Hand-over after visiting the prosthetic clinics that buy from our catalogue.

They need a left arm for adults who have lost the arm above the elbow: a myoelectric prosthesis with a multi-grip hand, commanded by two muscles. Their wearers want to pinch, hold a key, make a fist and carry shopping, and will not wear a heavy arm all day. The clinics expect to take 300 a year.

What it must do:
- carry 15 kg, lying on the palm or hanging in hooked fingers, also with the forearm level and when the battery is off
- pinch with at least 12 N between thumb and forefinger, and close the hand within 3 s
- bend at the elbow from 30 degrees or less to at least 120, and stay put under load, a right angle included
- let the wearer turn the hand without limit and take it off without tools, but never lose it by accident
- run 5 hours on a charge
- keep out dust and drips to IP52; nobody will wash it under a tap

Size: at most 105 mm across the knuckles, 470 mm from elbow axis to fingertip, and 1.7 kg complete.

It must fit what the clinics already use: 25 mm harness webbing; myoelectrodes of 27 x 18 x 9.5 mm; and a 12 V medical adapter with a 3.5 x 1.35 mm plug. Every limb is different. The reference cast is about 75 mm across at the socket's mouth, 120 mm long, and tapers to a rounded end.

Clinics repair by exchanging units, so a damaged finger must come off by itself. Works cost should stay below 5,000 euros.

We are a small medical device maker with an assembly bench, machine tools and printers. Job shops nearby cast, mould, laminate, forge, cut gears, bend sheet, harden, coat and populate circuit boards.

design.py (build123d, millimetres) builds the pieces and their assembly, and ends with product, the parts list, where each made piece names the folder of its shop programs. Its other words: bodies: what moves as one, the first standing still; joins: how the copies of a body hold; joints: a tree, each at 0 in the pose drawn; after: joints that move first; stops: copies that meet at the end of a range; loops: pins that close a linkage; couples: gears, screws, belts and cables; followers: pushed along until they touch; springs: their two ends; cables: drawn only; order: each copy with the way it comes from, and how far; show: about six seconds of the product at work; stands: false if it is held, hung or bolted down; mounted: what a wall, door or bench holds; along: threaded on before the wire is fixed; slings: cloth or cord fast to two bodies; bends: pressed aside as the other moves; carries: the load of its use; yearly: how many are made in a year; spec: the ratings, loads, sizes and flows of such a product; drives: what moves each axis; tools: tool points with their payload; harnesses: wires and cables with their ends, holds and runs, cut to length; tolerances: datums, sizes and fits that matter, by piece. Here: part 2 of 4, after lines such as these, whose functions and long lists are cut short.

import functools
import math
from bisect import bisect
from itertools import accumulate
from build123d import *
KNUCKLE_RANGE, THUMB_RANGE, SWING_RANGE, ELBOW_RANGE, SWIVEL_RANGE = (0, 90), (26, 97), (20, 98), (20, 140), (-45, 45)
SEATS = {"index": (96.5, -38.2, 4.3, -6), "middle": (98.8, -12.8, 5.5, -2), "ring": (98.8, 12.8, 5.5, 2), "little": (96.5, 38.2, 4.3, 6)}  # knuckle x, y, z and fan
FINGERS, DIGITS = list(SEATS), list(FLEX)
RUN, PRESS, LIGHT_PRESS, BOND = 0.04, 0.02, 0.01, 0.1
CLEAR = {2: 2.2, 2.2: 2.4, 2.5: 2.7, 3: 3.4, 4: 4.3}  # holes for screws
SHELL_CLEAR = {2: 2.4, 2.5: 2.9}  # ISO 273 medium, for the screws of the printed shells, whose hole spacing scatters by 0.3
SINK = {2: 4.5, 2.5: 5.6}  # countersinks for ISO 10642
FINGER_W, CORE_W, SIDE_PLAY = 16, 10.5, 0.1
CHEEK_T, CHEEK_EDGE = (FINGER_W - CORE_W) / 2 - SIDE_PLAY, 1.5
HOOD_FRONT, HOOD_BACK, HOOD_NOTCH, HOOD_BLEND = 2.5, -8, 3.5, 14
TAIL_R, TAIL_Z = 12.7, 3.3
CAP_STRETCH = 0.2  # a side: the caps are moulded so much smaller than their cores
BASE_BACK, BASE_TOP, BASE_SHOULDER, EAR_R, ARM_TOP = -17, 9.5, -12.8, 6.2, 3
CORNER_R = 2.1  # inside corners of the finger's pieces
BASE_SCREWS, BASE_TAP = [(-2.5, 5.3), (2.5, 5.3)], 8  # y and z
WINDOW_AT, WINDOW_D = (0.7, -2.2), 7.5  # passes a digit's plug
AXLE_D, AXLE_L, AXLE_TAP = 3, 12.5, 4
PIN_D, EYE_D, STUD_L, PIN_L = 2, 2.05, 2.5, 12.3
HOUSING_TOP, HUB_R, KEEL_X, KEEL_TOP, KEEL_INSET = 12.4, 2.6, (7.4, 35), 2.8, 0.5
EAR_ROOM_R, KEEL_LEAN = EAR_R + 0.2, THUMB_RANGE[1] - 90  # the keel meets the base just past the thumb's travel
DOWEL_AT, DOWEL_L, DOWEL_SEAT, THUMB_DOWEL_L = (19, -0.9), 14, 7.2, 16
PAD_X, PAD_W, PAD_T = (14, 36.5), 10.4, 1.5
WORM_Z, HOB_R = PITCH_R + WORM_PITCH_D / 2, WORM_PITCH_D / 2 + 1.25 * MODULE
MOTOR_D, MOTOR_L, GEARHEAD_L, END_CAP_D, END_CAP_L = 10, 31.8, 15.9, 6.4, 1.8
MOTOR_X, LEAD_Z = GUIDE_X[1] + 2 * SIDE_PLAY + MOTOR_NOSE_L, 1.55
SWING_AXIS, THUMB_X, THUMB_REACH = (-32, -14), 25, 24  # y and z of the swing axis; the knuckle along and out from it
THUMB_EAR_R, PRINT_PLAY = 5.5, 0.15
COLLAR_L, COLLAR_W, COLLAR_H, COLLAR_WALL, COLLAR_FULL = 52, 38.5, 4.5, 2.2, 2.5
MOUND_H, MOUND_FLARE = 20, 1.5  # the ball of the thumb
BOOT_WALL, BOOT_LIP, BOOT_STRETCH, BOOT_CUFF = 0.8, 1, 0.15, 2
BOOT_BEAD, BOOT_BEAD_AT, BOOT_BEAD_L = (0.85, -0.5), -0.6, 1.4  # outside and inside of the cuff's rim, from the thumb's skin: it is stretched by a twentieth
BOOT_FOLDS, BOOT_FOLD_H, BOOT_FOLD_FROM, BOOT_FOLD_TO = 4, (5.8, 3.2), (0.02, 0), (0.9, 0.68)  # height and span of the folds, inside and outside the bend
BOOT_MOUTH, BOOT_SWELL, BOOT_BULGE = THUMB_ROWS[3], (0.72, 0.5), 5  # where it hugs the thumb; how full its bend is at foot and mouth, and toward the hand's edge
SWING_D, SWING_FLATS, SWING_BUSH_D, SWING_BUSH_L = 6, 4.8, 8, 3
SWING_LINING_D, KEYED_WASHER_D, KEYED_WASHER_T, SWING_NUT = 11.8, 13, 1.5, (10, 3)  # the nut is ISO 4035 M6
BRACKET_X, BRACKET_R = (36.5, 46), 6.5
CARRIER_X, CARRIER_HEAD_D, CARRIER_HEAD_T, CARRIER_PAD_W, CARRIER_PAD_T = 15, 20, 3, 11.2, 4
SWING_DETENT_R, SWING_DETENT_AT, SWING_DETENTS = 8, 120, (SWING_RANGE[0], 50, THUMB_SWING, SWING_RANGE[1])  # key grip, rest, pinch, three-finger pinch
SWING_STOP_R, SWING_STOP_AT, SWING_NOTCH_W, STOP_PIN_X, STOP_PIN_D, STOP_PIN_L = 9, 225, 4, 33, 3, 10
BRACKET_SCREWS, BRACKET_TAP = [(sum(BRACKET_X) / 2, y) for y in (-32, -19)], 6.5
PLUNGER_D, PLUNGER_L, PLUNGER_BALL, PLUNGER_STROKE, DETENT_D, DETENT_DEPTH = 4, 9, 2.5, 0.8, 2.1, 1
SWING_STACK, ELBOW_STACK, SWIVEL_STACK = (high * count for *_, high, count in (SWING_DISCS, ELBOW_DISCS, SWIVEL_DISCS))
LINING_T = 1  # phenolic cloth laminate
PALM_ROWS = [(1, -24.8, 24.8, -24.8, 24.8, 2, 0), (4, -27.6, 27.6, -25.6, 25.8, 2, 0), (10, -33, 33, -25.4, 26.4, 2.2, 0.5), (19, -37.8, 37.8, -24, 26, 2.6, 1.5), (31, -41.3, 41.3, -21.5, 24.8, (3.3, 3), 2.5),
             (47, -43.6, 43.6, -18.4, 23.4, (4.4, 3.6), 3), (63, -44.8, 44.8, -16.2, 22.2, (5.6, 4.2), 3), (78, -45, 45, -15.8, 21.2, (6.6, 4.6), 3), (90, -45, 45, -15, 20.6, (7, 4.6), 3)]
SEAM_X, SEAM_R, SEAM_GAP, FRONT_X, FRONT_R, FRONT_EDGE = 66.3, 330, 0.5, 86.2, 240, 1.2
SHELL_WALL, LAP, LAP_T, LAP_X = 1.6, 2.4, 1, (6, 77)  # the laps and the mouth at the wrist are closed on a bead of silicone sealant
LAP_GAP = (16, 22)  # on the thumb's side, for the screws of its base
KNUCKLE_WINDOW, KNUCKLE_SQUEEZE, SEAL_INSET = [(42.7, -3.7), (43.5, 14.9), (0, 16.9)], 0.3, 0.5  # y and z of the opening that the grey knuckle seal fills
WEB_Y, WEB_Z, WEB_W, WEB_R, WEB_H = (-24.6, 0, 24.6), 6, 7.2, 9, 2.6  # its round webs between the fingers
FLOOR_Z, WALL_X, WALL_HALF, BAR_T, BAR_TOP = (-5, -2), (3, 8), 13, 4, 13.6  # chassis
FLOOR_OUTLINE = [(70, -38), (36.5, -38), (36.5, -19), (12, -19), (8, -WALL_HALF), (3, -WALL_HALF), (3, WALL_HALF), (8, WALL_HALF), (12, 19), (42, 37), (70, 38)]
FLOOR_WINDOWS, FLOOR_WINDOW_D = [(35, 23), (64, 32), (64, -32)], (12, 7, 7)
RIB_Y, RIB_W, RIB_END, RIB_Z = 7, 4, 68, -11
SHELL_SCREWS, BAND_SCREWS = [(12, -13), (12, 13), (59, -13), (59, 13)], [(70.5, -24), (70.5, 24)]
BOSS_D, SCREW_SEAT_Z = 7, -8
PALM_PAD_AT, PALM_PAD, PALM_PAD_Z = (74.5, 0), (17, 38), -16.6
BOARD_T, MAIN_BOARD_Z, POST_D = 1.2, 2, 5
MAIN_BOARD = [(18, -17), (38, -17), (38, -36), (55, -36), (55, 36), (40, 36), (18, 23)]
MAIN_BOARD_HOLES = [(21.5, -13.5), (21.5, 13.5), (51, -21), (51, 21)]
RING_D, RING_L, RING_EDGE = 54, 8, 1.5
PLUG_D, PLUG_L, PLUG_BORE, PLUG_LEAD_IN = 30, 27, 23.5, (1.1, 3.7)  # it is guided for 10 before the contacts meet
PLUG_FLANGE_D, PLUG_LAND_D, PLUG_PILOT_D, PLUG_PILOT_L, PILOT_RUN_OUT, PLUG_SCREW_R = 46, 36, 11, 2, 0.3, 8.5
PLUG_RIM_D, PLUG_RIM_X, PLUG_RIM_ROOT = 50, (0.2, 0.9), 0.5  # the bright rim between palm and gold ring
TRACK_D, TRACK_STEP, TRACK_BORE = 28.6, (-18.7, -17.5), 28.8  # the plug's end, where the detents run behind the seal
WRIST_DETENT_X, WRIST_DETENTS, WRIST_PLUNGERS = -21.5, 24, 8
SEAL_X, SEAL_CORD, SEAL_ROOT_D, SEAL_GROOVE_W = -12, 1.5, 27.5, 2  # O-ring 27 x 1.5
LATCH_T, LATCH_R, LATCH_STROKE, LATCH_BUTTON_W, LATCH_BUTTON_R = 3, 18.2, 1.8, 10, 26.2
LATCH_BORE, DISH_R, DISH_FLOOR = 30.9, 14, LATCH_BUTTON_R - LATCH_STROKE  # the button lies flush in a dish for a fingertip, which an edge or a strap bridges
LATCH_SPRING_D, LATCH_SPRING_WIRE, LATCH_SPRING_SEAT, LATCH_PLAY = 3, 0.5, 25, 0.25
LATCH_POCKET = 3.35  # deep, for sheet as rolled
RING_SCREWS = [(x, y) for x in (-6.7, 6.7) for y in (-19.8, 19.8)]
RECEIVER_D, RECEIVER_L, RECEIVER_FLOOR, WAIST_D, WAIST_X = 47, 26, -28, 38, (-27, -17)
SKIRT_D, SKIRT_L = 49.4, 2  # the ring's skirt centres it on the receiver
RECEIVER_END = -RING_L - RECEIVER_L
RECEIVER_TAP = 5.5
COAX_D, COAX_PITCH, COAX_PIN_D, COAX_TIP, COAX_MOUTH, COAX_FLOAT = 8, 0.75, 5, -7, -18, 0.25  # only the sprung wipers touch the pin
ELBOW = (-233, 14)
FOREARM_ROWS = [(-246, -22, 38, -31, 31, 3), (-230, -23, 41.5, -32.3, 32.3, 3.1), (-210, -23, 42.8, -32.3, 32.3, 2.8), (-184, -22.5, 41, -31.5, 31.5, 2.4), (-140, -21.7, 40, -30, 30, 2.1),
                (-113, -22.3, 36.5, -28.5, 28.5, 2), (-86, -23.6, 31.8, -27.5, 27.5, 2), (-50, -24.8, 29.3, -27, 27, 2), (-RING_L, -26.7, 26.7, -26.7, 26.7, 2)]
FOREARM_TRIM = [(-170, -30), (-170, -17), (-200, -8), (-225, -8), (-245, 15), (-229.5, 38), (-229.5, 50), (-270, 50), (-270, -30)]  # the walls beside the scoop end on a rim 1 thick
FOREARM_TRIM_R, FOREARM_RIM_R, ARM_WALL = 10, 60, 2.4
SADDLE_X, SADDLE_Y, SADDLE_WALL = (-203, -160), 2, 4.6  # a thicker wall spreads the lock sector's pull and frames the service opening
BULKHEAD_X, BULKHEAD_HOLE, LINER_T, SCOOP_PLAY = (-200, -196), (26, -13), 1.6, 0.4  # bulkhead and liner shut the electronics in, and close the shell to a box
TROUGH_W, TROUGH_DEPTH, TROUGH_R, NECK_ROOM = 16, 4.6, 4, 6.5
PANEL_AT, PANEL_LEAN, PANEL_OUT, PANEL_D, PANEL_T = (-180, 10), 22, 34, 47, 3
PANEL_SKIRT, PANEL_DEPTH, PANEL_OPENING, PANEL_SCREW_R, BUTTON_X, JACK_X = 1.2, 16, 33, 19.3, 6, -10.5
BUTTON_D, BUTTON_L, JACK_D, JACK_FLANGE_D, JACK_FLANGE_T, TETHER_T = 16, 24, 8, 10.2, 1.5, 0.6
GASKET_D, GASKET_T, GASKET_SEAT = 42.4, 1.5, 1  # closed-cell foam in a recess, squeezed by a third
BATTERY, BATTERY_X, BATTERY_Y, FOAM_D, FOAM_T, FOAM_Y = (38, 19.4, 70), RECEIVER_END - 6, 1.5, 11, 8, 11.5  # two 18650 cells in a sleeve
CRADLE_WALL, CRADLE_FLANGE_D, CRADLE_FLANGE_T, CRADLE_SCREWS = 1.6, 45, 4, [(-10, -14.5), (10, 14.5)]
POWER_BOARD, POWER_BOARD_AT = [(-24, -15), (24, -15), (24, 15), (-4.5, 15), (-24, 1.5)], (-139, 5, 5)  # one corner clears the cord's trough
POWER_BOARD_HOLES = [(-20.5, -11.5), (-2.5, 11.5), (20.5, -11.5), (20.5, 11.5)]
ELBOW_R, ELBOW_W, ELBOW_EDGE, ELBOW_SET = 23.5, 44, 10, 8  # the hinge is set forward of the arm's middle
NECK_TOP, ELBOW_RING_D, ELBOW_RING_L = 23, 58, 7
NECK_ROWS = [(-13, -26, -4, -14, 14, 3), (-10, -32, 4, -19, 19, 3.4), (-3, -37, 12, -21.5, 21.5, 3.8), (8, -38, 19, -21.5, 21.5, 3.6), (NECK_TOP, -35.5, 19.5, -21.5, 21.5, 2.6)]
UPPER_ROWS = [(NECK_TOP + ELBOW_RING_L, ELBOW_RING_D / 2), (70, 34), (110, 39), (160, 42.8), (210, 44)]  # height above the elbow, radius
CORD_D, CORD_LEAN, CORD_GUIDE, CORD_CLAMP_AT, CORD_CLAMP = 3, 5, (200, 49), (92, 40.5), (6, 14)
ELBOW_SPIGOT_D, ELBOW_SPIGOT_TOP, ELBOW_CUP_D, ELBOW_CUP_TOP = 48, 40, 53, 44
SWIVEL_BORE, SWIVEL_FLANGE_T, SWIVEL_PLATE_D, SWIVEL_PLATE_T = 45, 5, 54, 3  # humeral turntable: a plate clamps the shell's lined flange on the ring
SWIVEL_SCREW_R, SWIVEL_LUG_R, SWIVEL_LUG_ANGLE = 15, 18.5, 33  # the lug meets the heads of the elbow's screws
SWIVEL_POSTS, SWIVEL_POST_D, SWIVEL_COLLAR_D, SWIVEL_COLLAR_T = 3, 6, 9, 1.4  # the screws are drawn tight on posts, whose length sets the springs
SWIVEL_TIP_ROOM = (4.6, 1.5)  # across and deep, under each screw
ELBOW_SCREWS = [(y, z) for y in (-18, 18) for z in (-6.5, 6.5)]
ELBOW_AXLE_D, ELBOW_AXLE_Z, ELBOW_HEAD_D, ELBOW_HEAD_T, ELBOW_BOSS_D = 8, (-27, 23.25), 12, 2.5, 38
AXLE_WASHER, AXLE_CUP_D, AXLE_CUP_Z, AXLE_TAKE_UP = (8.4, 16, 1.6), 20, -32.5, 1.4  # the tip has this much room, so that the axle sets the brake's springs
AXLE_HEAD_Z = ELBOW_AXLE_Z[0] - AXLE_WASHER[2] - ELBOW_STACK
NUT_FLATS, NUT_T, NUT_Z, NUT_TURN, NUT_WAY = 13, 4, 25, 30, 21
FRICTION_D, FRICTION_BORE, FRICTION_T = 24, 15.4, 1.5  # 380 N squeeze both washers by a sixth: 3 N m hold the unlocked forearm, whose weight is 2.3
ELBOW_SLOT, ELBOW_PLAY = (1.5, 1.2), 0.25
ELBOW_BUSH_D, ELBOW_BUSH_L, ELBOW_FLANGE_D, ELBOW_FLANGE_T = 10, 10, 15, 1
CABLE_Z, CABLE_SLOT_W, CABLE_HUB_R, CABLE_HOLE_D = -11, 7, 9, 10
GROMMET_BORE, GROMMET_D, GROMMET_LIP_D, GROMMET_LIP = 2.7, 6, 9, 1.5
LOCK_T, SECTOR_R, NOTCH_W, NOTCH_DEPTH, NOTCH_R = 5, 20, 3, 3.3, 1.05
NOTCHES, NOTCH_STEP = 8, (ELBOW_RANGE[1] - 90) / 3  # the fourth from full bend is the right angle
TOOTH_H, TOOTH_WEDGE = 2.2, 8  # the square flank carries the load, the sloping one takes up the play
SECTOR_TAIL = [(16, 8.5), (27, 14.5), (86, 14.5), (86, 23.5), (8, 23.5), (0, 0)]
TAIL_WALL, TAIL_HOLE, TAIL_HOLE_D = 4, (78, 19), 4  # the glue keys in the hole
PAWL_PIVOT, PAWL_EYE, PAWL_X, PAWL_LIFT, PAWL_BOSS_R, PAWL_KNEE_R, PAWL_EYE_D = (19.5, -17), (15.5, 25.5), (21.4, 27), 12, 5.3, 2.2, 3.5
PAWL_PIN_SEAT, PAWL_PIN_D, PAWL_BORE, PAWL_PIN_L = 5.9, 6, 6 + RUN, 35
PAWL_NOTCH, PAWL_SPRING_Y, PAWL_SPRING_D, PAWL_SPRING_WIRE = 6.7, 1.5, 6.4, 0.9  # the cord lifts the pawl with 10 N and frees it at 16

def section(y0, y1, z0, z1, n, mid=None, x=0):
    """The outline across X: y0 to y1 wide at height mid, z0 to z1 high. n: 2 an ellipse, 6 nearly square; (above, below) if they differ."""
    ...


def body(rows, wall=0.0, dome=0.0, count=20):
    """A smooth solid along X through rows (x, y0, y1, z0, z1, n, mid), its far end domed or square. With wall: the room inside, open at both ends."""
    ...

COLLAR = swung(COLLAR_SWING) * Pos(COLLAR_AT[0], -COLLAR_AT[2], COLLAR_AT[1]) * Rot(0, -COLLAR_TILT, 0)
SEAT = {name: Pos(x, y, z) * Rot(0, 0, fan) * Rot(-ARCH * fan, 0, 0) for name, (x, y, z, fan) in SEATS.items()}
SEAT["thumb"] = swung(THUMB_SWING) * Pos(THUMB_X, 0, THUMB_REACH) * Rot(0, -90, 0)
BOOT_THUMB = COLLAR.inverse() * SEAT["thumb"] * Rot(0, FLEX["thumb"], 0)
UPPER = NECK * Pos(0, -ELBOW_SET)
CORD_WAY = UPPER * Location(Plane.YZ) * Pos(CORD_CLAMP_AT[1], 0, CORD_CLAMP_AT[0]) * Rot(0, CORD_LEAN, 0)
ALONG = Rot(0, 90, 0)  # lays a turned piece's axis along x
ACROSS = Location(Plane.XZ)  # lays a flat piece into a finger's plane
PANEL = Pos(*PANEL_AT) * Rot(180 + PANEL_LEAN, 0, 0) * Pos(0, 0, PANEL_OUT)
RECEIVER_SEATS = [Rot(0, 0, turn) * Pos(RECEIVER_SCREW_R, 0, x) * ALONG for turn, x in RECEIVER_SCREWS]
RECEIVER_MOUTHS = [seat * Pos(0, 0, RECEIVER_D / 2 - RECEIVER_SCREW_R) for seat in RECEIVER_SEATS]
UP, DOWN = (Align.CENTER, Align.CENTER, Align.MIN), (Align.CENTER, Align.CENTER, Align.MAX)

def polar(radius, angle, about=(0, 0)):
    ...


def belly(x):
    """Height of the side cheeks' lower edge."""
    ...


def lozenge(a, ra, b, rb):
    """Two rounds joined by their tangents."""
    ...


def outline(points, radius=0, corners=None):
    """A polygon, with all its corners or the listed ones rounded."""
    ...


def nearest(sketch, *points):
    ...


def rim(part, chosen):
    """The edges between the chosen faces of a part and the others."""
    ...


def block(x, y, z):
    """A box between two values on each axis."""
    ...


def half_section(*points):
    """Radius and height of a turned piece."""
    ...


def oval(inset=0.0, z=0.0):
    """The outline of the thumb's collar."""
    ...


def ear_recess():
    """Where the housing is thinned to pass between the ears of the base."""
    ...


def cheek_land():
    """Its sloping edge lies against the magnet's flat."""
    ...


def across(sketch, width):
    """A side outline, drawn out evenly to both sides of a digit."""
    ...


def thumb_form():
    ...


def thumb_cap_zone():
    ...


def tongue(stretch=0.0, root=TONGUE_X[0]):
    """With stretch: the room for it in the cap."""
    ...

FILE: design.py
def make_thumb_body():
    start, end, top = EAR_ROOM_R + PRINT_PLAY, MOTOR_X + MOTOR_L + 2 * PRINT_PLAY, WORM_Z + MOTOR_D / 2 + PRINT_PLAY
    floor = [(x, belly(x) + KEEL_INSET - PRINT_PLAY) for x in (0, end)]
    with BuildPart() as thumb:
        add(thumb_form())
        add(across(thumb_cap_zone(), 2 * FINGER_W), mode=Mode.SUBTRACT)
        add(tongue())
        with BuildSketch(Plane.XZ):  # two ears are left for the axle
            with Locations((start, 0)):
                Rectangle(20, 40, align=(Align.MAX, Align.CENTER))
            add(lozenge((0, 0), THUMB_EAR_R, (start + 6, 2), THUMB_EAR_R + 3), mode=Mode.SUBTRACT)
        extrude(amount=FINGER_W, both=True, mode=Mode.SUBTRACT)
        add(block((-TAIL_R, start), (-AXLE_L / 2, AXLE_L / 2), (-20, 20)) - across(cheek_land(), FINGER_W), mode=Mode.SUBTRACT)
        add(Pos(2 * PRINT_PLAY, 0) * across(ear_recess(), CORE_W + 2 * PRINT_PLAY), mode=Mode.SUBTRACT)
        add(across(outline([*floor, (end, top), (0, top)]), CORE_W + 2 * PRINT_PLAY), mode=Mode.SUBTRACT)
        with BuildSketch(Plane.XZ):
            with Locations(DOWEL_AT):
                Circle((PIN_D + BOND) / 2)
        extrude(amount=FINGER_W, both=True, mode=Mode.SUBTRACT)
        with Locations(*(Pos(0, side * FINGER_W / 2, 0) * Rot(-90 * side, 0, 0) for side in (1, -1))):
            CounterSinkHole(CLEAR[2] / 2, SINK[2] / 2, CHEEK_T, 90)
    return thumb.part


def make_thumb_cap():
    with BuildPart() as cap:
        add(thumb_form())
        add(across(thumb_cap_zone(), 2 * FINGER_W), mode=Mode.INTERSECT)
        add(tongue(CAP_STRETCH), mode=Mode.SUBTRACT)
    return cap.part


def boot_skin(count=20):
    """Rings of points in the middle of the boot's wall. Inside the bend the folds are packed deep, and hold the skin that the thumb needs to open."""
    x, y0, y1, z0, z1, n = BOOT_MOUTH
    grow, rise = BOOT_WALL / 2 - BOOT_STRETCH, Plane(COLLAR.inverse() * SEAT["thumb"]).x_dir
    neck = section(y0 - grow, y1 + grow, z0 - grow - belly(BOOT_CUFF) + belly(0), z1 + grow, n, x=x - BOOT_CUFF)  # the cuff wedges on the thumb's taper
    hoops = oval(COLLAR_WALL + PRINT_PLAY + BOOT_WALL / 2), BOOT_THUMB * neck, BOOT_THUMB * section(y0 - grow, y1 + grow, z0 - grow, z1 + grow, n, x=x)
    (feet, necks, mouths), ribs = ([hoop @ ((0.25 + k / count) % 1) for k in range(count)] for hoop in hoops), []
    for a, b in zip(feet, necks):
        span, lift = (b - a).length, 0.25 + BOOT_BULGE * max(a.Y, 0) / COLLAR_W
        ribs.append(Edge.make_bezier(a, a + (rise + Vector(min(a.X, 0) / COLLAR_L / 2, 0.15 * lift, lift)).normalized() * span * BOOT_SWELL[0], b - Plane(BOOT_THUMB).x_dir * span**2 * BOOT_SWELL[1] / COLLAR_W, b))
    short, long = (end(rib.length for rib in ribs) for end in (min, max))
    graded = lambda sizes, rib: sizes[0] + (sizes[1] - sizes[0]) * (1 - ((long - rib.length) / (long - short)) ** 2)
    rings = [feet]
    for t in (step / 8 for step in range(1, 8 * BOOT_FOLDS)):
        shares = [(t + graded((0.06, 0), rib) * math.sin(4 * math.pi * t)) / BOOT_FOLDS for rib in ribs]  # packed folds have upright flanks
        places = [graded(BOOT_FOLD_FROM, rib) * (1 - share) + graded(BOOT_FOLD_TO, rib) * share for rib, share in zip(ribs, shares)]
        points = [rib @ u for rib, u in zip(ribs, places)]
        outward = [(points[(k + 1) % count] - points[k - 1]).cross(graded((rise + Vector(0, 0, 1 - shares[k]), rib % places[k]), rib)).normalized() for k, rib in enumerate(ribs)]
        rings.append([p + out * graded(BOOT_FOLD_H, rib) * math.sin(math.pi * t) ** 2 for p, out, rib in zip(points, outward, ribs)])
    return rings + [[rib @ (1 - (1 - graded(BOOT_FOLD_TO, rib)) * (1 - step / 4) ** graded((2, 1), rib)) + (mouth - rib @ 1) * (step / 4) ** 2 for rib, mouth in zip(ribs, mouths)] for step in range(5)]


@functools.cache
def boot_form(wall=0.0):
    """The boot in the collar's frame, from its lip to its mouth. With wall: the room in it."""
    rings, ribs = boot_skin(), []
    count, ends = len(rings[0]), (Vector(0, 0, 1), Plane(BOOT_THUMB).x_dir)
    for k in range(count):
        ways = [ends[0], *(b[k] - a[k] for a, b in zip(rings, rings[2:])), ends[1]]
        skin = [ring[k] + (ring[(k + 1) % count] - ring[k - 1]).cross(way).normalized() * (BOOT_WALL / 2 - wall) for ring, way in zip(rings, ways)]
        ribs.append(Wire([Edge.make_spline(skin, [skin[1] - skin[0], skin[-1] - skin[-2]], parameters=list(range(len(skin))), scale=False)]))
    hose = Shell([Shell.make_loft((ribs * 2)[k : k + count // 4 + 1]).face() for k in range(1, count, count // 4)])
    foot, mouth = sorted((Face(hoop) for hoop in Wire.combine(edge for edge in hose.edges() if sum(edge in face.edges() for face in hose.faces()) == 1)), key=lambda face: -face.area)
    return Solid(Shell([*hose.faces(), foot, mouth])) + Solid.extrude(foot, (0, 0, -COLLAR_H))


def boot_bead(hollow=True):
    x, y0, y1, z0, z1, n = BOOT_MOUTH
    outer, inner = (section(y0 - grow, y1 + grow, z0 - grow, z1 + grow, n, x=x + BOOT_BEAD_AT) for grow in BOOT_BEAD)
    return BOOT_THUMB * Solid.extrude(Face(outer, [inner] if hollow else []), (BOOT_BEAD_L, 0, 0))


def boot_lip():
    return Solid.extrude(Face(oval(COLLAR_WALL - BOOT_LIP + PRINT_PLAY, -COLLAR_H)), (0, 0, BOOT_LIP))


def make_thumb_boot():
    with BuildPart() as boot:
        add(boot_form())
        add(boot_lip())
        add(boot_form(BOOT_WALL), mode=Mode.SUBTRACT)
        add(boot_bead())
    return boot.part


def make_thumb_collar():
    with BuildPart() as collar:
        loft([Face(oval(0, -COLLAR_H)), Face(oval(0.1, -COLLAR_H / 2)), Face(oval(0.9, 0))])
        extrude(Face(oval(COLLAR_WALL)), 2 * COLLAR_H, both=True, mode=Mode.SUBTRACT)
        extrude(Face(oval(COLLAR_WALL - BOOT_LIP, -COLLAR_H)), 0.7 * BOOT_LIP, both=True, mode=Mode.SUBTRACT)  # squeezes the boot's lip
    return collar.part


CARRIER_HEAD_X, KEYED_WASHER_X = BRACKET_X[0] - LINING_T, BRACKET_X[1] + LINING_T
SWING_NUT_X = KEYED_WASHER_X + KEYED_WASHER_T + SWING_STACK
CARRIER_END_X, SWING_FLATS_X = SWING_NUT_X + SWING_NUT[1] + 0.5, BRACKET_X[1] + 0.2
CARRIER_SEAT = THUMB_REACH + BASE_BACK


def swing_notch():
    """The stop pin meets the ends of this notch."""
    spare = math.degrees((SWING_NOTCH_W - STOP_PIN_D) / 2 / SWING_STOP_R)
    first, last = SWING_STOP_AT - SWING_RANGE[1] + spare, SWING_STOP_AT - SWING_RANGE[0] - spare
    with BuildSketch(mode=Mode.PRIVATE) as notch:
        SlotArc(Edge.make_three_point_arc(*(polar(SWING_STOP_R, a) for a in (first, (first + last) / 2, last))), SWING_NOTCH_W)
    return notch.sketch


def carrier_turning(start):
    shaft, head = (SWING_D - RUN) / 2, CARRIER_HEAD_D / 2
    return [(0, start), (head, start), (head, CARRIER_HEAD_X), (shaft, CARRIER_HEAD_X), (shaft, CARRIER_END_X - 0.3), (shaft - 0.3, CARRIER_END_X), (0, CARRIER_END_X)]


def swing_flats():
    """The hole that keys the washer to the carrier's shaft."""
    with BuildSketch(mode=Mode.PRIVATE) as flatted:
        Circle(SWING_D / 2 + SIDE_PLAY)
        Rectangle(SWING_FLATS, SWING_D + 1, mode=Mode.INTERSECT)
    return flatted.sketch


def carrier_pad():
    return block((CARRIER_SEAT - CARRIER_PAD_T, CARRIER_SEAT), (-CARRIER_PAD_W / 2, CARRIER_PAD_W / 2), (CARRIER_X, CARRIER_HEAD_X - CARRIER_HEAD_T))


def make_thumb_carrier():
    with BuildPart() as carrier:
        revolve(half_section(*carrier_turning(CARRIER_HEAD_X - CARRIER_HEAD_T)), Axis.Z)
        extrude(swing_notch(), CARRIER_END_X, dir=(0, 0, 1), mode=Mode.SUBTRACT)
        with Locations(*((*polar(SWING_DETENT_R, SWING_DETENT_AT - swing), CARRIER_HEAD_X) for swing in SWING_DETENTS)):
            Cylinder(DETENT_D / 2, DETENT_DEPTH, align=DOWN, mode=Mode.SUBTRACT)
        add(carrier_pad())
        with BuildSketch(Plane.YZ):
            with Locations(*((-y, THUMB_X - z) for y, z in BASE_SCREWS)):
                Circle(CLEAR[2.5] / 2)
            with Locations((-WINDOW_AT[0], THUMB_X - WINDOW_AT[1])):
                Circle(WINDOW_D / 2)
        extrude(amount=CARRIER_HEAD_D / 2, mode=Mode.SUBTRACT)
        for side in (1, -1):  # flats on the M6 thread
            add(block((side * (SWING_FLATS - RUN) / 2, side * SWING_D), (-SWING_D, SWING_D), (SWING_FLATS_X, CARRIER_END_X)), mode=Mode.SUBTRACT)
    return carrier.part


SWING_PLUNGER, SWING_STOP = polar(-SWING_DETENT_R, SWING_DETENT_AT, SWING_AXIS), polar(-SWING_STOP_R, SWING_STOP_AT, SWING_AXIS)


def bracket_outline():
    (y, z), inner = SWING_AXIS, BRACKET_SCREWS[1][1] + 3.5
    corners = [(y - BRACKET_R, FLOOR_Z[0] - 3), (y - BRACKET_R, z - 4), (SWING_PLUNGER[0], SWING_PLUNGER[1] - 4.6), (inner, z + 1), (inner, FLOOR_Z[0]), (y - 4, FLOOR_Z[0])]
    return outline(corners, 3.5, corners[1:3])


def make_thumb_bracket():
    with BuildPart() as bracket:
        with BuildSketch(Plane.YZ.offset(BRACKET_X[0])):
            add(bracket_outline())
            for at, d in ((SWING_AXIS, SWING_BUSH_D), (SWING_PLUNGER, PLUNGER_D), (SWING_STOP, STOP_PIN_D)):
                with Locations(at):
                    Circle(d / 2, mode=Mode.SUBTRACT)
        extrude(amount=BRACKET_X[1] - BRACKET_X[0])
        with Locations(*((x, y, FLOOR_Z[0]) for x, y in BRACKET_SCREWS)):
            Cylinder(3 / 2, BRACKET_TAP, align=DOWN, mode=Mode.SUBTRACT)  # M3
            Cylinder(2.5 / 2, BRACKET_TAP + 1, align=DOWN, mode=Mode.SUBTRACT)
    return bracket.part


def make_swing_bush():
    with BuildPart() as bush:
        Cylinder((SWING_BUSH_D + 1.5 * PRESS) / 2, SWING_BUSH_L, align=DOWN)
        chamfer(bush.edges().sort_by(Axis.Z)[0], 0.3)
        Hole(SWING_D / 2)
    return bush.part


def make_swing_lining():
    return make_sleeve(SWING_D + 0.3, SWING_LINING_D, LINING_T, UP)


def make_keyed_washer():
    with BuildPart() as washer:
        Cylinder(KEYED_WASHER_D / 2, KEYED_WASHER_T, align=UP)
        extrude(swing_flats(), KEYED_WASHER_T, mode=Mode.SUBTRACT)
    return washer.part


# ---- Palm ----


def bar_edge(x):
    """The line across the four finger seats, x in front of their knuckles."""
    spans = zip(SEATS.values(), ((-5.2, 8), (-8, 8), (-8, 8), (-8, 5.2)))
    return [tuple((Pos(at_x, at_y) * Rot(0, 0, fan) * Pos(x, y)).position)[:2] for (at_x, at_y, _, fan), span in spans for y in span]

def floor_outline():
    front, back = bar_edge(BASE_BACK), bar_edge(BASE_BACK - BAR_T)
    return outline(FLOOR_OUTLINE + [back[-1], *front[::-1], back[0]], 3.2, [FLOOR_OUTLINE[k] for k in (0, 2, -1)])


def bar_outline():
    return outline(bar_edge(BASE_BACK) + bar_edge(BASE_BACK - BAR_T)[::-1])


def rib_outlines():
    with BuildSketch(mode=Mode.PRIVATE) as ribs:
        with Locations(*(((WALL_X[0] + 1 + RIB_END) / 2, y) for y in (-RIB_Y, RIB_Y))):
            SlotOverall(RIB_END - WALL_X[0] - 1, RIB_W)
    return ribs.sketch


def wrist_window():
    """Room in the floor for the bend of the wrist's leads."""
    with BuildSketch(mode=Mode.PRIVATE) as window:
        with Locations((WALL_X[1], 0)):
            RectangleRounded(10, 2 * RIB_Y - RIB_W, CORNER_R, align=(Align.MIN, Align.CENTER))
    return window.sketch


def make_chassis():
    with BuildPart() as chassis:
        extrude(Plane.XY.offset(FLOOR_Z[0]) * floor_outline(), FLOOR_Z[1] - FLOOR_Z[0])
        extrude(Plane.XY.offset(FLOOR_Z[1]) * bar_outline(), BAR_TOP - FLOOR_Z[1])  # knuckle bar
        add(block(WALL_X, (-WALL_HALF, WALL_HALF), (RIB_Z, BAR_TOP)))  # wrist platform
        extrude(Plane.XY.offset(RIB_Z) * rib_outlines(), FLOOR_Z[0] - RIB_Z)
        with Locations(*((x, y, MAIN_BOARD_Z) for x, y in MAIN_BOARD_HOLES)):
            Cylinder(POST_D / 2, MAIN_BOARD_Z - FLOOR_Z[1], align=DOWN)
            Hole(2 / 2)  # M2
        for places, d in ((SHELL_SCREWS + BAND_SCREWS, SHELL_CLEAR[2.5]), (BRACKET_SCREWS, CLEAR[3]), *(([at], d) for at, d in zip(FLOOR_WINDOWS, FLOOR_WINDOW_D))):
            with Locations(*places):
                Hole(d / 2)
        for finger in FINGERS:
            with BuildSketch(SEAT[finger] * Plane.YZ.offset(BASE_BACK).location):
                with Locations(*BASE_SCREWS):
                    Circle(CLEAR[2.5] / 2)
                with Locations(WINDOW_AT):
                    Circle(WINDOW_D / 2)
            extrude(amount=BAR_T + 0.5, both=True, mode=Mode.SUBTRACT)
        with BuildSketch(Plane.YZ):
            Circle(PLUG_PILOT_D / 2)
            with PolarLocations(PLUG_SCREW_R, 4):
                Circle(3 / 2)  # M3
        extrude(amount=WALL_X[1] + PILOT_RUN_OUT, mode=Mode.SUBTRACT)
        extrude(wrist_window(), FLOOR_Z[0], mode=Mode.SUBTRACT)
    return chassis.part


@functools.cache
def palm_form(wall=0.0):
    return body(PALM_ROWS, wall)


def behind(x, radius, z=(-40, 40)):
    """All that lies on the wrist's side of an arched edge, between two heights."""
    with BuildSketch(mode=Mode.PRIVATE) as plan:
        with BuildLine():
            edge = ThreePointArc(*((x - radius + math.sqrt(radius**2 - y**2), y) for y in (-60, 0, 60)))
            Polyline(edge @ 1, (-5, 60), (-5, -60), edge @ 0)
        make_face()
    return Solid.extrude((Pos(0, 0, z[0]) * plan.sketch).face(), (0, 0, z[1] - z[0]))


@functools.cache
def palm_outside():
    """The palm as far as its arched front, whose edge is rounded."""
    with BuildPart(mode=Mode.PRIVATE) as palm:
        add(palm_form())
        add(behind(FRONT_X, FRONT_R), mode=Mode.INTERSECT)
        fillet(rim(palm, lambda face: face.geom_type == GeomType.CYLINDER), FRONT_EDGE)
    return palm.part


def bosses(places, z):
    """Screw bosses between two heights, ending inside the shell's wall."""
    with BuildPart(mode=Mode.PRIVATE) as posts:
        with Locations(*((x, y, z[0]) for x, y in places)):
            Cylinder(BOSS_D / 2, z[1] - z[0], align=UP)
        add(palm_form(SHELL_WALL / 2), mode=Mode.INTERSECT)
    return posts.part


def lap(root, tongue):
    """A lip that grows from a shell's wall within root, and lies under the next shell within tongue."""
    with BuildPart(mode=Mode.PRIVATE) as lip:
        add(palm_form(SHELL_WALL / 2) & root)
        add(palm_form(SHELL_WALL + PRINT_PLAY) & tongue)
        add(palm_form(SHELL_WALL + PRINT_PLAY + LAP_T), mode=Mode.SUBTRACT)
    return lip.part


def wrist_mouth():
    return Solid.make_cylinder(PLUG_FLANGE_D / 2 + 2 * PRINT_PLAY, WALL_X[0] + 0.3, Plane.YZ)


def knuckle_window(grow=0.0):
    """The opening in front of the knuckle bar that all four bases pass."""
    (foot, low), (shoulder, high), (_, crest) = KNUCKLE_WINDOW
    with BuildSketch(mode=Mode.PRIVATE) as window:
        with BuildLine():
            Polyline((-shoulder, high), (-foot, low), (foot, low), (shoulder, high))
            ThreePointArc((shoulder, high), (0, crest), (-shoulder, high))
        make_face()
        fillet(window.vertices(), SHELL_WALL)
        if grow:
            offset(amount=grow)
    return Solid.extrude((Plane.YZ * window.sketch).face(), (FRONT_X + 1, 0, 0)) - behind_bar()


def behind_bar():
    edge = bar_edge(BASE_BACK)
    return Solid.extrude((Pos(0, 0, -40) * outline([(-5, -60), (edge[0][0], -60), *edge, (edge[-1][0], 60), (-5, 60)])).face(), (0, 0, 80))


def make_knuckle_seal():
    """It is stretched round the four bases, and squeezed between band and palm cover."""
    with BuildPart() as seal:
        add(knuckle_window(KNUCKLE_SQUEEZE))
        add(behind(FRONT_X - SEAL_INSET, FRONT_R), mode=Mode.INTERSECT)
        for y in WEB_Y:
            web = Pos(FRONT_X - FRONT_R, 0, WEB_Z) * Rot(0, 0, math.degrees(math.asin(y / FRONT_R))) * Pos(FRONT_R, 0)
            with BuildSketch(web * ACROSS):
                with Locations((WEB_H - WEB_R, 0)):
                    Circle(WEB_R)
                split(bisect_by=Plane.YZ.offset(-2 * SEAL_INSET))
            extrude(amount=WEB_W / 2, both=True)
        for finger in FINGERS:
            add(SEAT[finger] * block((BASE_BACK - 1, HOOD_BACK), (SIDE_PLAY - CORE_W / 2, CORE_W / 2 - SIDE_PLAY), (SIDE_PLAY - EAR_R, BASE_TOP - SIDE_PLAY)), mode=Mode.SUBTRACT)
    return seal.part


def make_back_shell():
    with BuildPart() as shell:
        add(palm_form())
        add(behind(SEAM_X, SEAM_R, (FLOOR_Z[1], 40)), mode=Mode.INTERSECT)
        add(palm_form(SHELL_WALL), mode=Mode.SUBTRACT)
        add(wrist_mouth(), mode=Mode.SUBTRACT)
        add(bosses(SHELL_SCREWS, (FLOOR_Z[1], 40)))
        with Locations(*((x, y, FLOOR_Z[1]) for x, y in SHELL_SCREWS)):
            Cylinder(3.5 / 2, 5.5, align=UP, mode=Mode.SUBTRACT)  # heat-set insert M2.5
    return shell.part


def make_knuckle_band():
    edge, high = SEAM_X + SEAM_GAP, (FLOOR_Z[1] + LAP + PRINT_PLAY, 40)
    with BuildPart() as band:
        add(palm_outside())
        add(behind(FRONT_X + 1, FRONT_R, (FLOOR_Z[1], 40)) - behind(edge, SEAM_R), mode=Mode.INTERSECT)
        add(palm_form(SHELL_WALL) & behind(FRONT_X - SHELL_WALL, FRONT_R), mode=Mode.SUBTRACT)
        add(lap(behind(edge + LAP, SEAM_R, high) - behind(edge, SEAM_R), behind(edge + 1, SEAM_R, high) - behind(edge - LAP, SEAM_R)))
        add(bosses(BAND_SCREWS, (FLOOR_Z[1], 40)))
        with Locations(*((x, y, FLOOR_Z[1]) for x, y in BAND_SCREWS)):
            Cylinder(3.5 / 2, 5.5, align=UP, mode=Mode.SUBTRACT)  # heat-set insert M2.5
        add(knuckle_window(), mode=Mode.SUBTRACT)
    return band.part


def make_palm_cover():
    split, sides = FLOOR_Z[1], (LAP_X, (-50, 50))
    with BuildPart() as cover:
        add(palm_outside())
        add(COLLAR * Solid.make_loft([oval(0, -COLLAR_H), Pos(4, 0, 0) * oval(-MOUND_FLARE, -COLLAR_H - MOUND_H)]))  # ball of the thumb
        with BuildSketch(Plane.XY.offset(PALM_PAD_Z)):  # land for the pad
            with Locations(PALM_PAD_AT):
                RectangleRounded(PALM_PAD[0] + 1, PALM_PAD[1] + 1, 6)
        extrude(amount=3)
        add(behind(FRONT_X + 1, FRONT_R, (-50, split)), mode=Mode.INTERSECT)
        add(palm_form(SHELL_WALL) & behind(FRONT_X - SHELL_WALL, FRONT_R), mode=Mode.SUBTRACT)
        add(lap(block(*sides, (split - LAP, split)), block(*sides, (split - 1, split + LAP))) - block(LAP_GAP, (-50, 0), (-50, 50)))
        backing = COLLAR * Solid.extrude(Face(oval(-PRINT_PLAY - LAP_T, -COLLAR_H - LAP_T)), (0, 0, 2 * COLLAR_H))  # the boot's lip is seated all round
        add(backing & palm_form(SHELL_WALL - PRINT_PLAY) & block((WALL_X[0] + LAP_T, FRONT_X), (-50, 50), (-50, split - LAP_T)))
        extrude(COLLAR * Face(oval(COLLAR_WALL + 2 * BOOT_WALL, 1)), MOUND_H + COLLAR_H, dir=-Plane(COLLAR).z_dir, mode=Mode.SUBTRACT)
        extrude(COLLAR * Face(oval(-PRINT_PLAY, -COLLAR_H)), 2 * COLLAR_H, dir=Plane(COLLAR).z_dir, mode=Mode.SUBTRACT)  # seat of the collar
        add(wrist_mouth(), mode=Mode.SUBTRACT)
        add(bosses(SHELL_SCREWS + BAND_SCREWS, (-40, FLOOR_Z[0])))
        with Locations(*((x, y, SCREW_SEAT_Z) for x, y in SHELL_SCREWS + BAND_SCREWS)):
            Cylinder(SHELL_CLEAR[2.5] / 2, FLOOR_Z[0] - SCREW_SEAT_Z, align=UP, mode=Mode.SUBTRACT)
            Cylinder(5 / 2, 30, align=DOWN, mode=Mode.SUBTRACT)
        add(knuckle_window(), mode=Mode.SUBTRACT)
    return cover.part


def make_palm_pad():
    with BuildPart() as pad:
        with BuildSketch():
            RectangleRounded(*PALM_PAD, 5.5)
        extrude(amount=PAD_T)
    return pad.part


def make_main_board():
    with BuildPart() as board:
        extrude(outline(MAIN_BOARD, 1), BOARD_T)
        with Locations(*MAIN_BOARD_HOLES):
            Hole(CLEAR[2] / 2)
    return board.part


# ---- Wrist: z along the arm, x toward the palm side ----

LATCH_FACE, LATCH_GROOVE_D = LATCH_POCKET - RING_L, PLUG_D - 2 * LATCH_STROKE
LATCH_GROOVE = (-RING_L - LATCH_PLAY, LATCH_FACE + LATCH_PLAY)


def round_track(radius, count):
    """Places round the wrist at its detents, with z toward the axis."""
    return [Pos(0, 0, WRIST_DETENT_X) * place * ALONG.inverse() for place in PolarLocations(radius, count).local_locations]


def make_wrist_plug():
    r, groove, seal, flange, pilot = (PLUG_D - 1.5 * RUN) / 2, LATCH_GROOVE_D / 2, SEAL_ROOT_D / 2, PLUG_FLANGE_D / 2, (PLUG_PILOT_D - RUN) / 2
    track, (back, front), (gap, face) = TRACK_D / 2, LATCH_GROOVE, PLUG_RIM_X
    with BuildPart() as plug:
        revolve(half_section((0, 0), (PLUG_BORE / 2, 0), (PLUG_BORE / 2, -PLUG_L), (track - PLUG_LEAD_IN[0], -PLUG_L), (track, PLUG_LEAD_IN[1] - PLUG_L), (track, TRACK_STEP[0]), (r, TRACK_STEP[1]),
                             (r, SEAL_X - SEAL_GROOVE_W / 2), (seal, SEAL_X - SEAL_GROOVE_W / 2), (seal, SEAL_X + SEAL_GROOVE_W / 2), (r, SEAL_X + SEAL_GROOVE_W / 2),
                             (r, back), (groove, back), (groove, front), (r, front), (r, 0), (PLUG_LAND_D / 2, 0), (PLUG_LAND_D / 2, gap), (PLUG_RIM_D / 2, gap), (PLUG_RIM_D / 2, face),
                             (flange, face), (flange, WALL_X[0]), (pilot, WALL_X[0]), (pilot, WALL_X[0] + PLUG_PILOT_L - 0.3), (pilot - 0.3, WALL_X[0] + PLUG_PILOT_L), (0, WALL_X[0] + PLUG_PILOT_L)), Axis.Z)
        fillet(plug.edges().filter_by(GeomType.CIRCLE).sort_by_distance((flange, 0, face))[0], PLUG_RIM_ROOT)
        with BuildSketch():
            Circle(COAX_D / 2)
            with PolarLocations(PLUG_SCREW_R, 4):
                Circle(CLEAR[3] / 2)
        extrude(amount=WALL_X[1], mode=Mode.SUBTRACT)
        with Locations(*round_track(track, WRIST_DETENTS)):
            Cylinder(DETENT_D / 2, 2 * DETENT_DEPTH, mode=Mode.SUBTRACT)
    return plug.part


def latch_pocket():
    with BuildSketch(mode=Mode.PRIVATE) as pocket:
        with Locations((LATCH_STROKE / 2, 0)):
            SlotCenterToCenter(LATCH_STROKE - 2 * LATCH_PLAY, 2 * (LATCH_R + LATCH_PLAY))
        Rectangle(RING_D / 2, LATCH_BUTTON_W + 2 * LATCH_PLAY, align=(Align.MIN, Align.CENTER))
        RectangleRounded(LATCH_SPRING_SEAT, LATCH_SPRING_D + 2.2, 1.1, align=(Align.MAX, Align.CENTER))
    return pocket.sketch


def make_wrist_ring():
    with BuildPart() as ring:
        Cylinder(RING_D / 2, RING_L, align=DOWN)
        fillet(ring.edges().sort_by(Axis.Z)[-1], RING_EDGE)
        CounterSinkHole(PLUG_D / 2, PLUG_D / 2 + 0.5, RING_L, 90)
        add(Pos(0, 0, -RING_L) * make_sleeve(RECEIVER_D, SKIRT_D, SKIRT_L, DOWN))
        extrude(Plane.XY.offset(LATCH_FACE) * latch_pocket(), -RING_L, mode=Mode.SUBTRACT)
        with Locations((DISH_FLOOR + DISH_R, 0)):
            Hole(DISH_R)
        with Locations(*RING_SCREWS):
            CounterSinkHole(CLEAR[2.5] / 2, SINK[2.5] / 2, RING_L, 90)
    return ring.part


def make_wrist_latch():
    with BuildPart() as latch:
        with BuildSketch():
            Circle(LATCH_R)
            RectangleRounded(LATCH_BUTTON_R - LATCH_STROKE, LATCH_BUTTON_W, 2, align=(Align.MIN, Align.CENTER))
            Circle(LATCH_BORE / 2, mode=Mode.SUBTRACT)
        extrude(amount=LATCH_T)
    return latch.part


def make_wrist_receiver():
    r, bore, waist = (RECEIVER_D - RUN / 2) / 2, PLUG_D / 2, WAIST_D / 2
    with BuildPart() as receiver:
        revolve(half_section((COAX_D / 2, RECEIVER_END), (r - 0.6, RECEIVER_END), (r, RECEIVER_END + 0.6),
                             (r, WAIST_X[0]), (waist, WAIST_X[0]), (waist, WAIST_X[1]), (r, WAIST_X[1]), (r, -RING_L - 0.3), (r - 0.3, -RING_L),
                             (bore + 0.5, -RING_L), (bore, -RING_L - 1), (bore, TRACK_STEP[0] + 0.3), (TRACK_BORE / 2, TRACK_STEP[0] - 0.3), (TRACK_BORE / 2, RECEIVER_FLOOR), (COAX_D / 2, RECEIVER_FLOOR)), Axis.Z)
        with Locations(*(Pos(x, y, -RING_L) for x, y in RING_SCREWS), *RECEIVER_MOUTHS):
            Cylinder(2.5 / 2, RECEIVER_TAP, align=DOWN, mode=Mode.SUBTRACT)  # M2.5
            Cylinder(2.05 / 2, RECEIVER_TAP + 0.9, align=DOWN, mode=Mode.SUBTRACT)
        with Locations(*round_track(waist, WRIST_PLUNGERS)):
            Cylinder(PLUNGER_D / 2, WAIST_D - TRACK_BORE + 1, mode=Mode.SUBTRACT)  # M4
        with Locations(*((-z, y, RECEIVER_END) for y, z in CRADLE_SCREWS)):
            Cylinder(2.5 / 2, RECEIVER_TAP, align=UP, mode=Mode.SUBTRACT)  # M2.5
            Cylinder(2.05 / 2, RECEIVER_TAP + 0.9, align=UP, mode=Mode.SUBTRACT)
    return receiver.part


def coil(outer, wire, length):  # the room that the coils fill
    with BuildPart() as spring:
        Cylinder(outer / 2, length, align=UP)
        Hole(outer / 2 - wire)
    return spring.part


LATCH_SPRING_L = LATCH_SPRING_SEAT - LATCH_R + LATCH_STROKE
PAWL_SPRING_L = ELBOW_SPIGOT_TOP - PAWL_X[1]


def make_latch_spring():
    return coil(LATCH_SPRING_D, LATCH_SPRING_WIRE, LATCH_SPRING_L)


def make_pawl_spring():
    return coil(PAWL_SPRING_D, PAWL_SPRING_WIRE, PAWL_SPRING_L)


# ---- Forearm ----


def upper_form(grow=0.0, foot=UPPER_ROWS[0][0]):
    """The solid upper arm from the height foot on."""
    rows = [(x, r + grow) for x, r in UPPER_ROWS]
    with BuildSketch(mode=Mode.PRIVATE) as half:
        with BuildLine():
            Spline(*rows)
            Polyline(*dict.fromkeys([rows[-1], (rows[-1][0], 0), (foot, 0), (foot, rows[0][1]), rows[0]]))
        make_face()
    return Solid.revolve(half.face().rotate(Axis.X, 180), 360, Axis.X)


def scoop(grow=0.0):
    """The upper arm and its lock cord lie in it when the elbow is fully bent."""
    with BuildPart(mode=Mode.PRIVATE) as room:
        add(UPPER * upper_form(SCOOP_PLAY + grow, NECK_TOP - 8))
        with BuildSketch(CORD_WAY * Pos(TROUGH_DEPTH + grow, 0)):
            RectangleRounded(TROUGH_W + 2 * grow, TROUGH_W + 2 * grow, TROUGH_R + grow, align=(Align.MAX, Align.CENTER))
        extrude(amount=CORD_CLAMP_AT[0] - PAWL_EYE[0], both=True)
    return room.part


def forearm_trim():
    """What is cut away round the elbow's two ears; their rim blends into the scoop."""
    with BuildSketch(mode=Mode.PRIVATE) as trim:
        add(outline(FOREARM_TRIM, FOREARM_TRIM_R, FOREARM_TRIM[3:6]))
        fillet(nearest(trim, FOREARM_TRIM[2]), FOREARM_RIM_R)
    return trim.sketch


def make_forearm_shell():
    inside = ELBOW_AXLE_Z[1]
    x0, y0, (x1, y1) = BULKHEAD_X[0] - ELBOW[0], SECTOR_TAIL[1][1], SECTOR_TAIL[3]
    with BuildPart() as fittings:
        with Locations(Pos(*ELBOW, inside), Pos(*ELBOW, -inside) * Rot(180, 0, 0)):
            Cylinder(ELBOW_BOSS_D / 2, 12, align=UP)
        with Locations(PANEL), PolarLocations(PANEL_SCREW_R, 2):
            Cylinder(BOSS_D / 2, 7, align=DOWN)
        add(Pos(*ELBOW) * block((x0, x1), (y0 - TAIL_WALL, y1 + 10), (-LOCK_T / 2 - TAIL_WALL, LOCK_T / 2 + TAIL_WALL)))  # takes the lock sector's tail
        for span in (BULKHEAD_X, (RECEIVER_END, -RING_L)):
            add(block(span, (-RING_D, RING_D), (-RING_D, RING_D)))
        add(scoop(LINER_T) & block((BULKHEAD_X[1], 0), (-RING_D, RING_D), (-RING_D, RING_D)))
        add(body(FOREARM_ROWS, ARM_WALL / 2), mode=Mode.INTERSECT)
    with BuildPart() as shell:
        add(body(FOREARM_ROWS))
        with Locations(PANEL):
            Cylinder(PANEL_D / 2 - PANEL_SKIRT - PRINT_PLAY, PANEL_DEPTH, align=DOWN)
        add(body(FOREARM_ROWS, ARM_WALL) - block(SADDLE_X, (SADDLE_Y, 60), (-40, 40)), mode=Mode.SUBTRACT)
        add(body(FOREARM_ROWS, SADDLE_WALL), mode=Mode.SUBTRACT)
        add(fittings.part)
        with Locations(Pos(-RING_L, 0, 0) * ALONG):  # seat of the wrist receiver
            Cylinder(RECEIVER_D / 2 + SIDE_PLAY, RECEIVER_L + 1, align=DOWN, mode=Mode.SUBTRACT)
        with BuildSketch(Plane.YZ.offset(-RING_L)):  # room for the ring's skirt
            Circle(SKIRT_D / 2 + PRINT_PLAY)
            Rectangle(LATCH_BUTTON_W, RING_D, align=(Align.CENTER, Align.MAX), mode=Mode.SUBTRACT)
        extrude(amount=-SKIRT_L - 2 * PRINT_PLAY, mode=Mode.SUBTRACT)
        with Locations((LATCH_T / 2 - RING_L, 0, -DISH_FLOOR - DISH_R)):  # dish round the wrist's button
            Sphere(DISH_R, rotation=(90, 0, 0), mode=Mode.SUBTRACT)
        with Locations(*(ALONG * seat for seat in RECEIVER_SEATS)):
            CounterSinkHole(SHELL_CLEAR[2.5] / 2, SINK[2.5] / 2, 2 * ARM_WALL, 90)
        extrude(forearm_trim(), 40, both=True, mode=Mode.SUBTRACT)
        add(scoop(), mode=Mode.SUBTRACT)
        add(Pos(*ELBOW) * block((-ELBOW_R, x0), (-2 * ELBOW_R, -ELBOW_R / 2), (-inside, inside)), mode=Mode.SUBTRACT)
        add(Pos(*ELBOW) * block((-ELBOW_R, NECK_ROOM), (ELBOW_R / 2, 2 * ELBOW_R), (-ELBOW_W / 2, ELBOW_W / 2)), mode=Mode.SUBTRACT)  # takes the elbow's point when the arm is straight
        with Locations(Pos(BULKHEAD_X[0], *BULKHEAD_HOLE) * ALONG):
            Cylinder(GROMMET_D / 2, BULKHEAD_X[1] - BULKHEAD_X[0], align=UP, mode=Mode.SUBTRACT)
        with Locations(PANEL):
            Cylinder(PANEL_OPENING / 2, 14, align=DOWN, mode=Mode.SUBTRACT)
            Cylinder(GASKET_D / 2 + PRINT_PLAY, GASKET_SEAT, align=DOWN, mode=Mode.SUBTRACT)
            with PolarLocations(PANEL_SCREW_R, 2):
                Cylinder(3 / 2, 6, align=DOWN, mode=Mode.SUBTRACT)  # heat-set insert M2
        add(Pos(*ELBOW) * block((x0 - 1, x1 + 0.5), (y0 - BOND / 2, y1 + ELBOW_PLAY), (-LOCK_T / 2 - ELBOW_PLAY, LOCK_T / 2 + ELBOW_PLAY)), mode=Mode.SUBTRACT)
        with Locations((*ELBOW, AXLE_CUP_Z)):  # cup round the axle's springs
            Cylinder(AXLE_CUP_D / 2, -inside - AXLE_CUP_Z, align=UP)
        with Locations((*ELBOW, NUT_Z)):
            Cylinder(ELBOW_AXLE_D / 2, 2 * ELBOW_W, align=DOWN, mode=Mode.SUBTRACT)
            Cylinder(ELBOW_AXLE_D / 2 + ELBOW_PLAY, NUT_T + AXLE_TAKE_UP, align=UP, mode=Mode.SUBTRACT)
        with BuildSketch(Pos(*ELBOW, NUT_Z)):
            seat = RegularPolygon(NUT_FLATS / 2 + SIDE_PLAY, 6, major_radius=False, rotation=NUT_TURN)
            Rectangle(ELBOW_BOSS_D / 2, 2 * seat.radius, align=(Align.MIN, Align.CENTER))
        extrude(amount=NUT_T + PRINT_PLAY, mode=Mode.SUBTRACT)
        with Locations((ELBOW[0] + NUT_WAY, ELBOW[1], NUT_Z + NUT_T + PRINT_PLAY)):  # the nut is laid in here
            Cylinder(seat.radius + PRINT_PLAY, 2 * NUT_T, align=DOWN, mode=Mode.SUBTRACT)
        with Locations((*ELBOW, ELBOW_AXLE_Z[0])):
            Cylinder(AXLE_WASHER[1] / 2 + 0.3, 6, align=DOWN, mode=Mode.SUBTRACT)
    return shell.part


def make_service_cover():
    with BuildPart() as cover:
        Cylinder(PANEL_D / 2, PANEL_T, align=UP)
        fillet(cover.edges().sort_by(Axis.Z)[-1], 1.5)
        add(make_sleeve(PANEL_D - 2 * PANEL_SKIRT, PANEL_D, PANEL_DEPTH, DOWN) - Pos(0, 0, 0.3) * PANEL.inverse() * body(FOREARM_ROWS))  # skirt, down to the shell
        for x, d in ((BUTTON_X, BUTTON_D), (JACK_X, JACK_D)):
            with Locations((x, 0)):
                Hole((d + 0.2) / 2)
        with Locations((0, 0, PANEL_T)), PolarLocations(PANEL_SCREW_R, 2):
            CounterSinkHole(SHELL_CLEAR[2] / 2, SINK[2] / 2, PANEL_T, 90)
    return cover.part


def make_cover_gasket():
    with BuildPart() as gasket:
        add(make_sleeve(PANEL_OPENING, GASKET_D, GASKET_T, UP))
        with PolarLocations(PANEL_SCREW_R, 2):
            Hole(CLEAR[2] / 2)
    return gasket.part


def make_battery_cradle():
    wide, thick, end = BATTERY[0] + 0.4, BATTERY[1] + 0.4, BATTERY_X - BATTERY[2]
    (x, y, z), shelf = POWER_BOARD_AT, BATTERY[1] / 2 + 0.2 + CRADLE_WALL
    mouth = Plane.YZ.offset(RECEIVER_END).location * Pos(BATTERY_Y, 0)
    with BuildPart() as cradle:
        with BuildSketch(mouth):
            SlotOverall(wide + 2 * CRADLE_WALL, thick + 2 * CRADLE_WALL)
        extrude(amount=end - CRADLE_WALL - RECEIVER_END)
        with BuildSketch(Plane.YZ.offset(RECEIVER_END)):
            Circle(CRADLE_FLANGE_D / 2)
            with Locations(*CRADLE_SCREWS):
                Circle(CLEAR[2.5] / 2, mode=Mode.SUBTRACT)
        extrude(amount=-CRADLE_FLANGE_T)
        extrude(Pos(0, 0, shelf) * outline([(end if dx > 0 else x + dx, y - dy) for dx, dy in POWER_BOARD]), -3)  # shelf for the power board
        with Locations(*((x + dx, y - dy, z) for dx, dy in POWER_BOARD_HOLES)):
            Cylinder(POST_D / 2, shelf - z, align=UP)
            Hole(1.7 / 2)
        with BuildSketch(mouth):
            SlotOverall(wide, thick)
        extrude(amount=end - RECEIVER_END, mode=Mode.SUBTRACT)
        with BuildSketch(Plane.YZ.offset(end)):  # passes the battery's plug
            RectangleRounded(12, 8, 2)
        extrude(amount=-CRADLE_WALL, mode=Mode.SUBTRACT)
        add(block((RECEIVER_END - 10, RECEIVER_END), (-3.5, 3.5), (-CRADLE_FLANGE_D, 0)), mode=Mode.SUBTRACT)  # way of the wrist's leads
    return cradle.part


def make_battery_pad():
    with BuildPart() as pad:
        Cylinder(FOAM_D / 2, FOAM_T, align=UP)
    return pad.part


def make_power_board():
    with BuildPart() as board:
        extrude(outline(POWER_BOARD, 1), BOARD_T)
        with Locations(*POWER_BOARD_HOLES):
            Hole(CLEAR[2.2] / 2)
    return board.part


# ---- Elbow and upper arm ----

SWIVEL_FLANGE = (ELBOW_CUP_TOP + LINING_T, ELBOW_CUP_TOP + LINING_T + SWIVEL_FLANGE_T)
SWIVEL_X = SWIVEL_FLANGE[1] + LINING_T
SWIVEL_POST_L = SWIVEL_X + SWIVEL_PLATE_T + SWIVEL_STACK - ELBOW_CUP_TOP

def make_elbow_body():
    lifted = Pos(*PAWL_PIVOT) * Rot(0, 0, -PAWL_LIFT) * Pos(PAWL_X[1] - PAWL_PIVOT[0], 0)
    roof = [tuple((lifted * Pos(0, y)).position)[:2] for y in (-6, 60)]
    stop = 180 - ELBOW_RANGE[0] + math.degrees(math.atan2(*SECTOR_TAIL[4][::-1]))
    top = Plane.YZ.offset(ELBOW_SPIGOT_TOP).location * Pos(-ELBOW_SET, 0)
    with BuildPart() as elbow:
        Cylinder(ELBOW_R, ELBOW_W)
        fillet(elbow.edges().filter_by(GeomType.CIRCLE), ELBOW_EDGE)
        add(body(NECK_ROWS))
        with BuildSketch(top):
            Circle(ELBOW_SPIGOT_D / 2 - PRINT_PLAY)
            Rectangle(ELBOW_SPIGOT_D, ELBOW_W - 5, mode=Mode.INTERSECT)
        extrude(amount=NECK_TOP - ELBOW_SPIGOT_TOP)
        with BuildSketch():  # slot for sector and pawl; its ends stop both
            Circle(SECTOR_R + 0.6)
            add(outline([(0, 0), (PAWL_PIVOT[0] - 6, roof[0][1]), *roof, (-45, 45), (-45, 0), polar(45, stop)]))
        extrude(amount=LOCK_T / 2 + 0.25, both=True, mode=Mode.SUBTRACT)
        with BuildSketch(Plane.XY.offset(CABLE_Z)):  # slot for the electrodes' leads
            add(outline([(0, 0), (8, -6), (NECK_TOP - 4, -6), (NECK_TOP - 4, 45), (-45, 45), (-45, 0)]))
            Circle(CABLE_HUB_R, mode=Mode.SUBTRACT)
        extrude(amount=CABLE_SLOT_W / 2, both=True, mode=Mode.SUBTRACT)
        Hole(ELBOW_BUSH_D / 2)
        with Locations((0, 0, ELBOW_W / 2), (0, 0, -ELBOW_W / 2)):  # the bushes lie flush, so that the whole cork can wear
            Cylinder(FRICTION_BORE / 2, 2 * ELBOW_FLANGE_T, mode=Mode.SUBTRACT)
        with Locations((*PAWL_PIVOT, PAWL_PIN_L / 2)):
            Cylinder(PAWL_PIN_SEAT / 2, ELBOW_W, align=DOWN, mode=Mode.SUBTRACT)
        with Locations(top):
            with Locations((ELBOW_SET, CABLE_Z)):
                Cylinder(CABLE_HOLE_D / 2, 22, align=DOWN, mode=Mode.SUBTRACT)
            with Locations((ELBOW_SET + PAWL_SPRING_Y, 0)):
                Cylinder(PAWL_SPRING_D / 2 + 0.3, PAWL_SPRING_L, align=DOWN, mode=Mode.SUBTRACT)
            with Locations(*ELBOW_SCREWS):
                Cylinder(4 / 2, 7, align=DOWN, mode=Mode.SUBTRACT)  # heat-set insert M3
            with PolarLocations(SWIVEL_SCREW_R, SWIVEL_POSTS):
                Cylinder(SWIVEL_TIP_ROOM[0] / 2, SWIVEL_TIP_ROOM[1], align=DOWN, mode=Mode.SUBTRACT)
    return elbow.part


def wedge(depth, corner):
    """The outline of the pawl's tooth and of a notch."""
    flank = [(SECTOR_R + out, NOTCH_W / 2 + out * math.tan(math.radians(TOOTH_WEDGE))) for out in (NOTCH_DEPTH, -depth)]
    corners = [(SECTOR_R - depth, -NOTCH_W / 2), (SECTOR_R + NOTCH_DEPTH, -NOTCH_W / 2), *flank]
    return outline(corners, corner, corners[::3])


def lock_notches():
    return [Rot(0, 0, ELBOW_RANGE[1] - k * NOTCH_STEP - 180) * wedge(NOTCH_DEPTH, NOTCH_R) for k in range(NOTCHES)]


def make_lock_sector():
    with BuildPart() as sector:
        with BuildSketch():
            Circle(SECTOR_R)
            add(outline(SECTOR_TAIL, 1.5, SECTOR_TAIL[2:5]))
            add(lock_notches(), mode=Mode.SUBTRACT)
        extrude(amount=LOCK_T)
        Hole(ELBOW_AXLE_D / 2)
        with Locations(TAIL_HOLE):
            Hole(TAIL_HOLE_D / 2)
    return sector.part


def make_lock_pawl():
    low, high = PAWL_X
    knee, heel = (low + PAWL_KNEE_R, 8), PAWL_PIVOT[1] - 4
    with BuildPart() as pawl:
        with BuildSketch() as flat:
            with Locations(PAWL_PIVOT):
                Circle(PAWL_BOSS_R)
            add(outline([(low, heel), (high, heel), (high, knee[1]), (low, knee[1])], 4, [(high, heel)]))
            add(lozenge(knee, PAWL_KNEE_R, PAWL_EYE, 3.4))
            add(wedge(TOOTH_H, 0.4))
            fillet(nearest(flat, (low, NOTCH_W / 2), (low, -NOTCH_W / 2), (low, PAWL_PIVOT[1] + PAWL_BOSS_R)), NOTCH_R)
        extrude(amount=LOCK_T)
        for at, d in ((PAWL_PIVOT, PAWL_BORE), (PAWL_EYE, PAWL_EYE_D)):
            with Locations(at):
                Hole(d / 2)
    return pawl.part


def make_elbow_axle():
    under, r, head = AXLE_HEAD_Z, (ELBOW_AXLE_D - RUN) / 2, ELBOW_HEAD_D / 2
    top, tip = under - ELBOW_HEAD_T, NUT_Z + NUT_T
    with BuildPart() as axle:
        revolve(half_section((0, top), (head - 0.6, top), (head, top + 0.6), (head, under), (r, under), (r, tip - 0.5), (r - 0.5, tip), (0, tip)), Axis.Z)  # M8 x 1 in the nut
        with Locations((0, 0, top)):
            Box(ELBOW_HEAD_D, *ELBOW_SLOT, align=UP, mode=Mode.SUBTRACT)
    return axle.part


def make_friction_washer():
    return make_sleeve(FRICTION_BORE, FRICTION_D, FRICTION_T, UP)
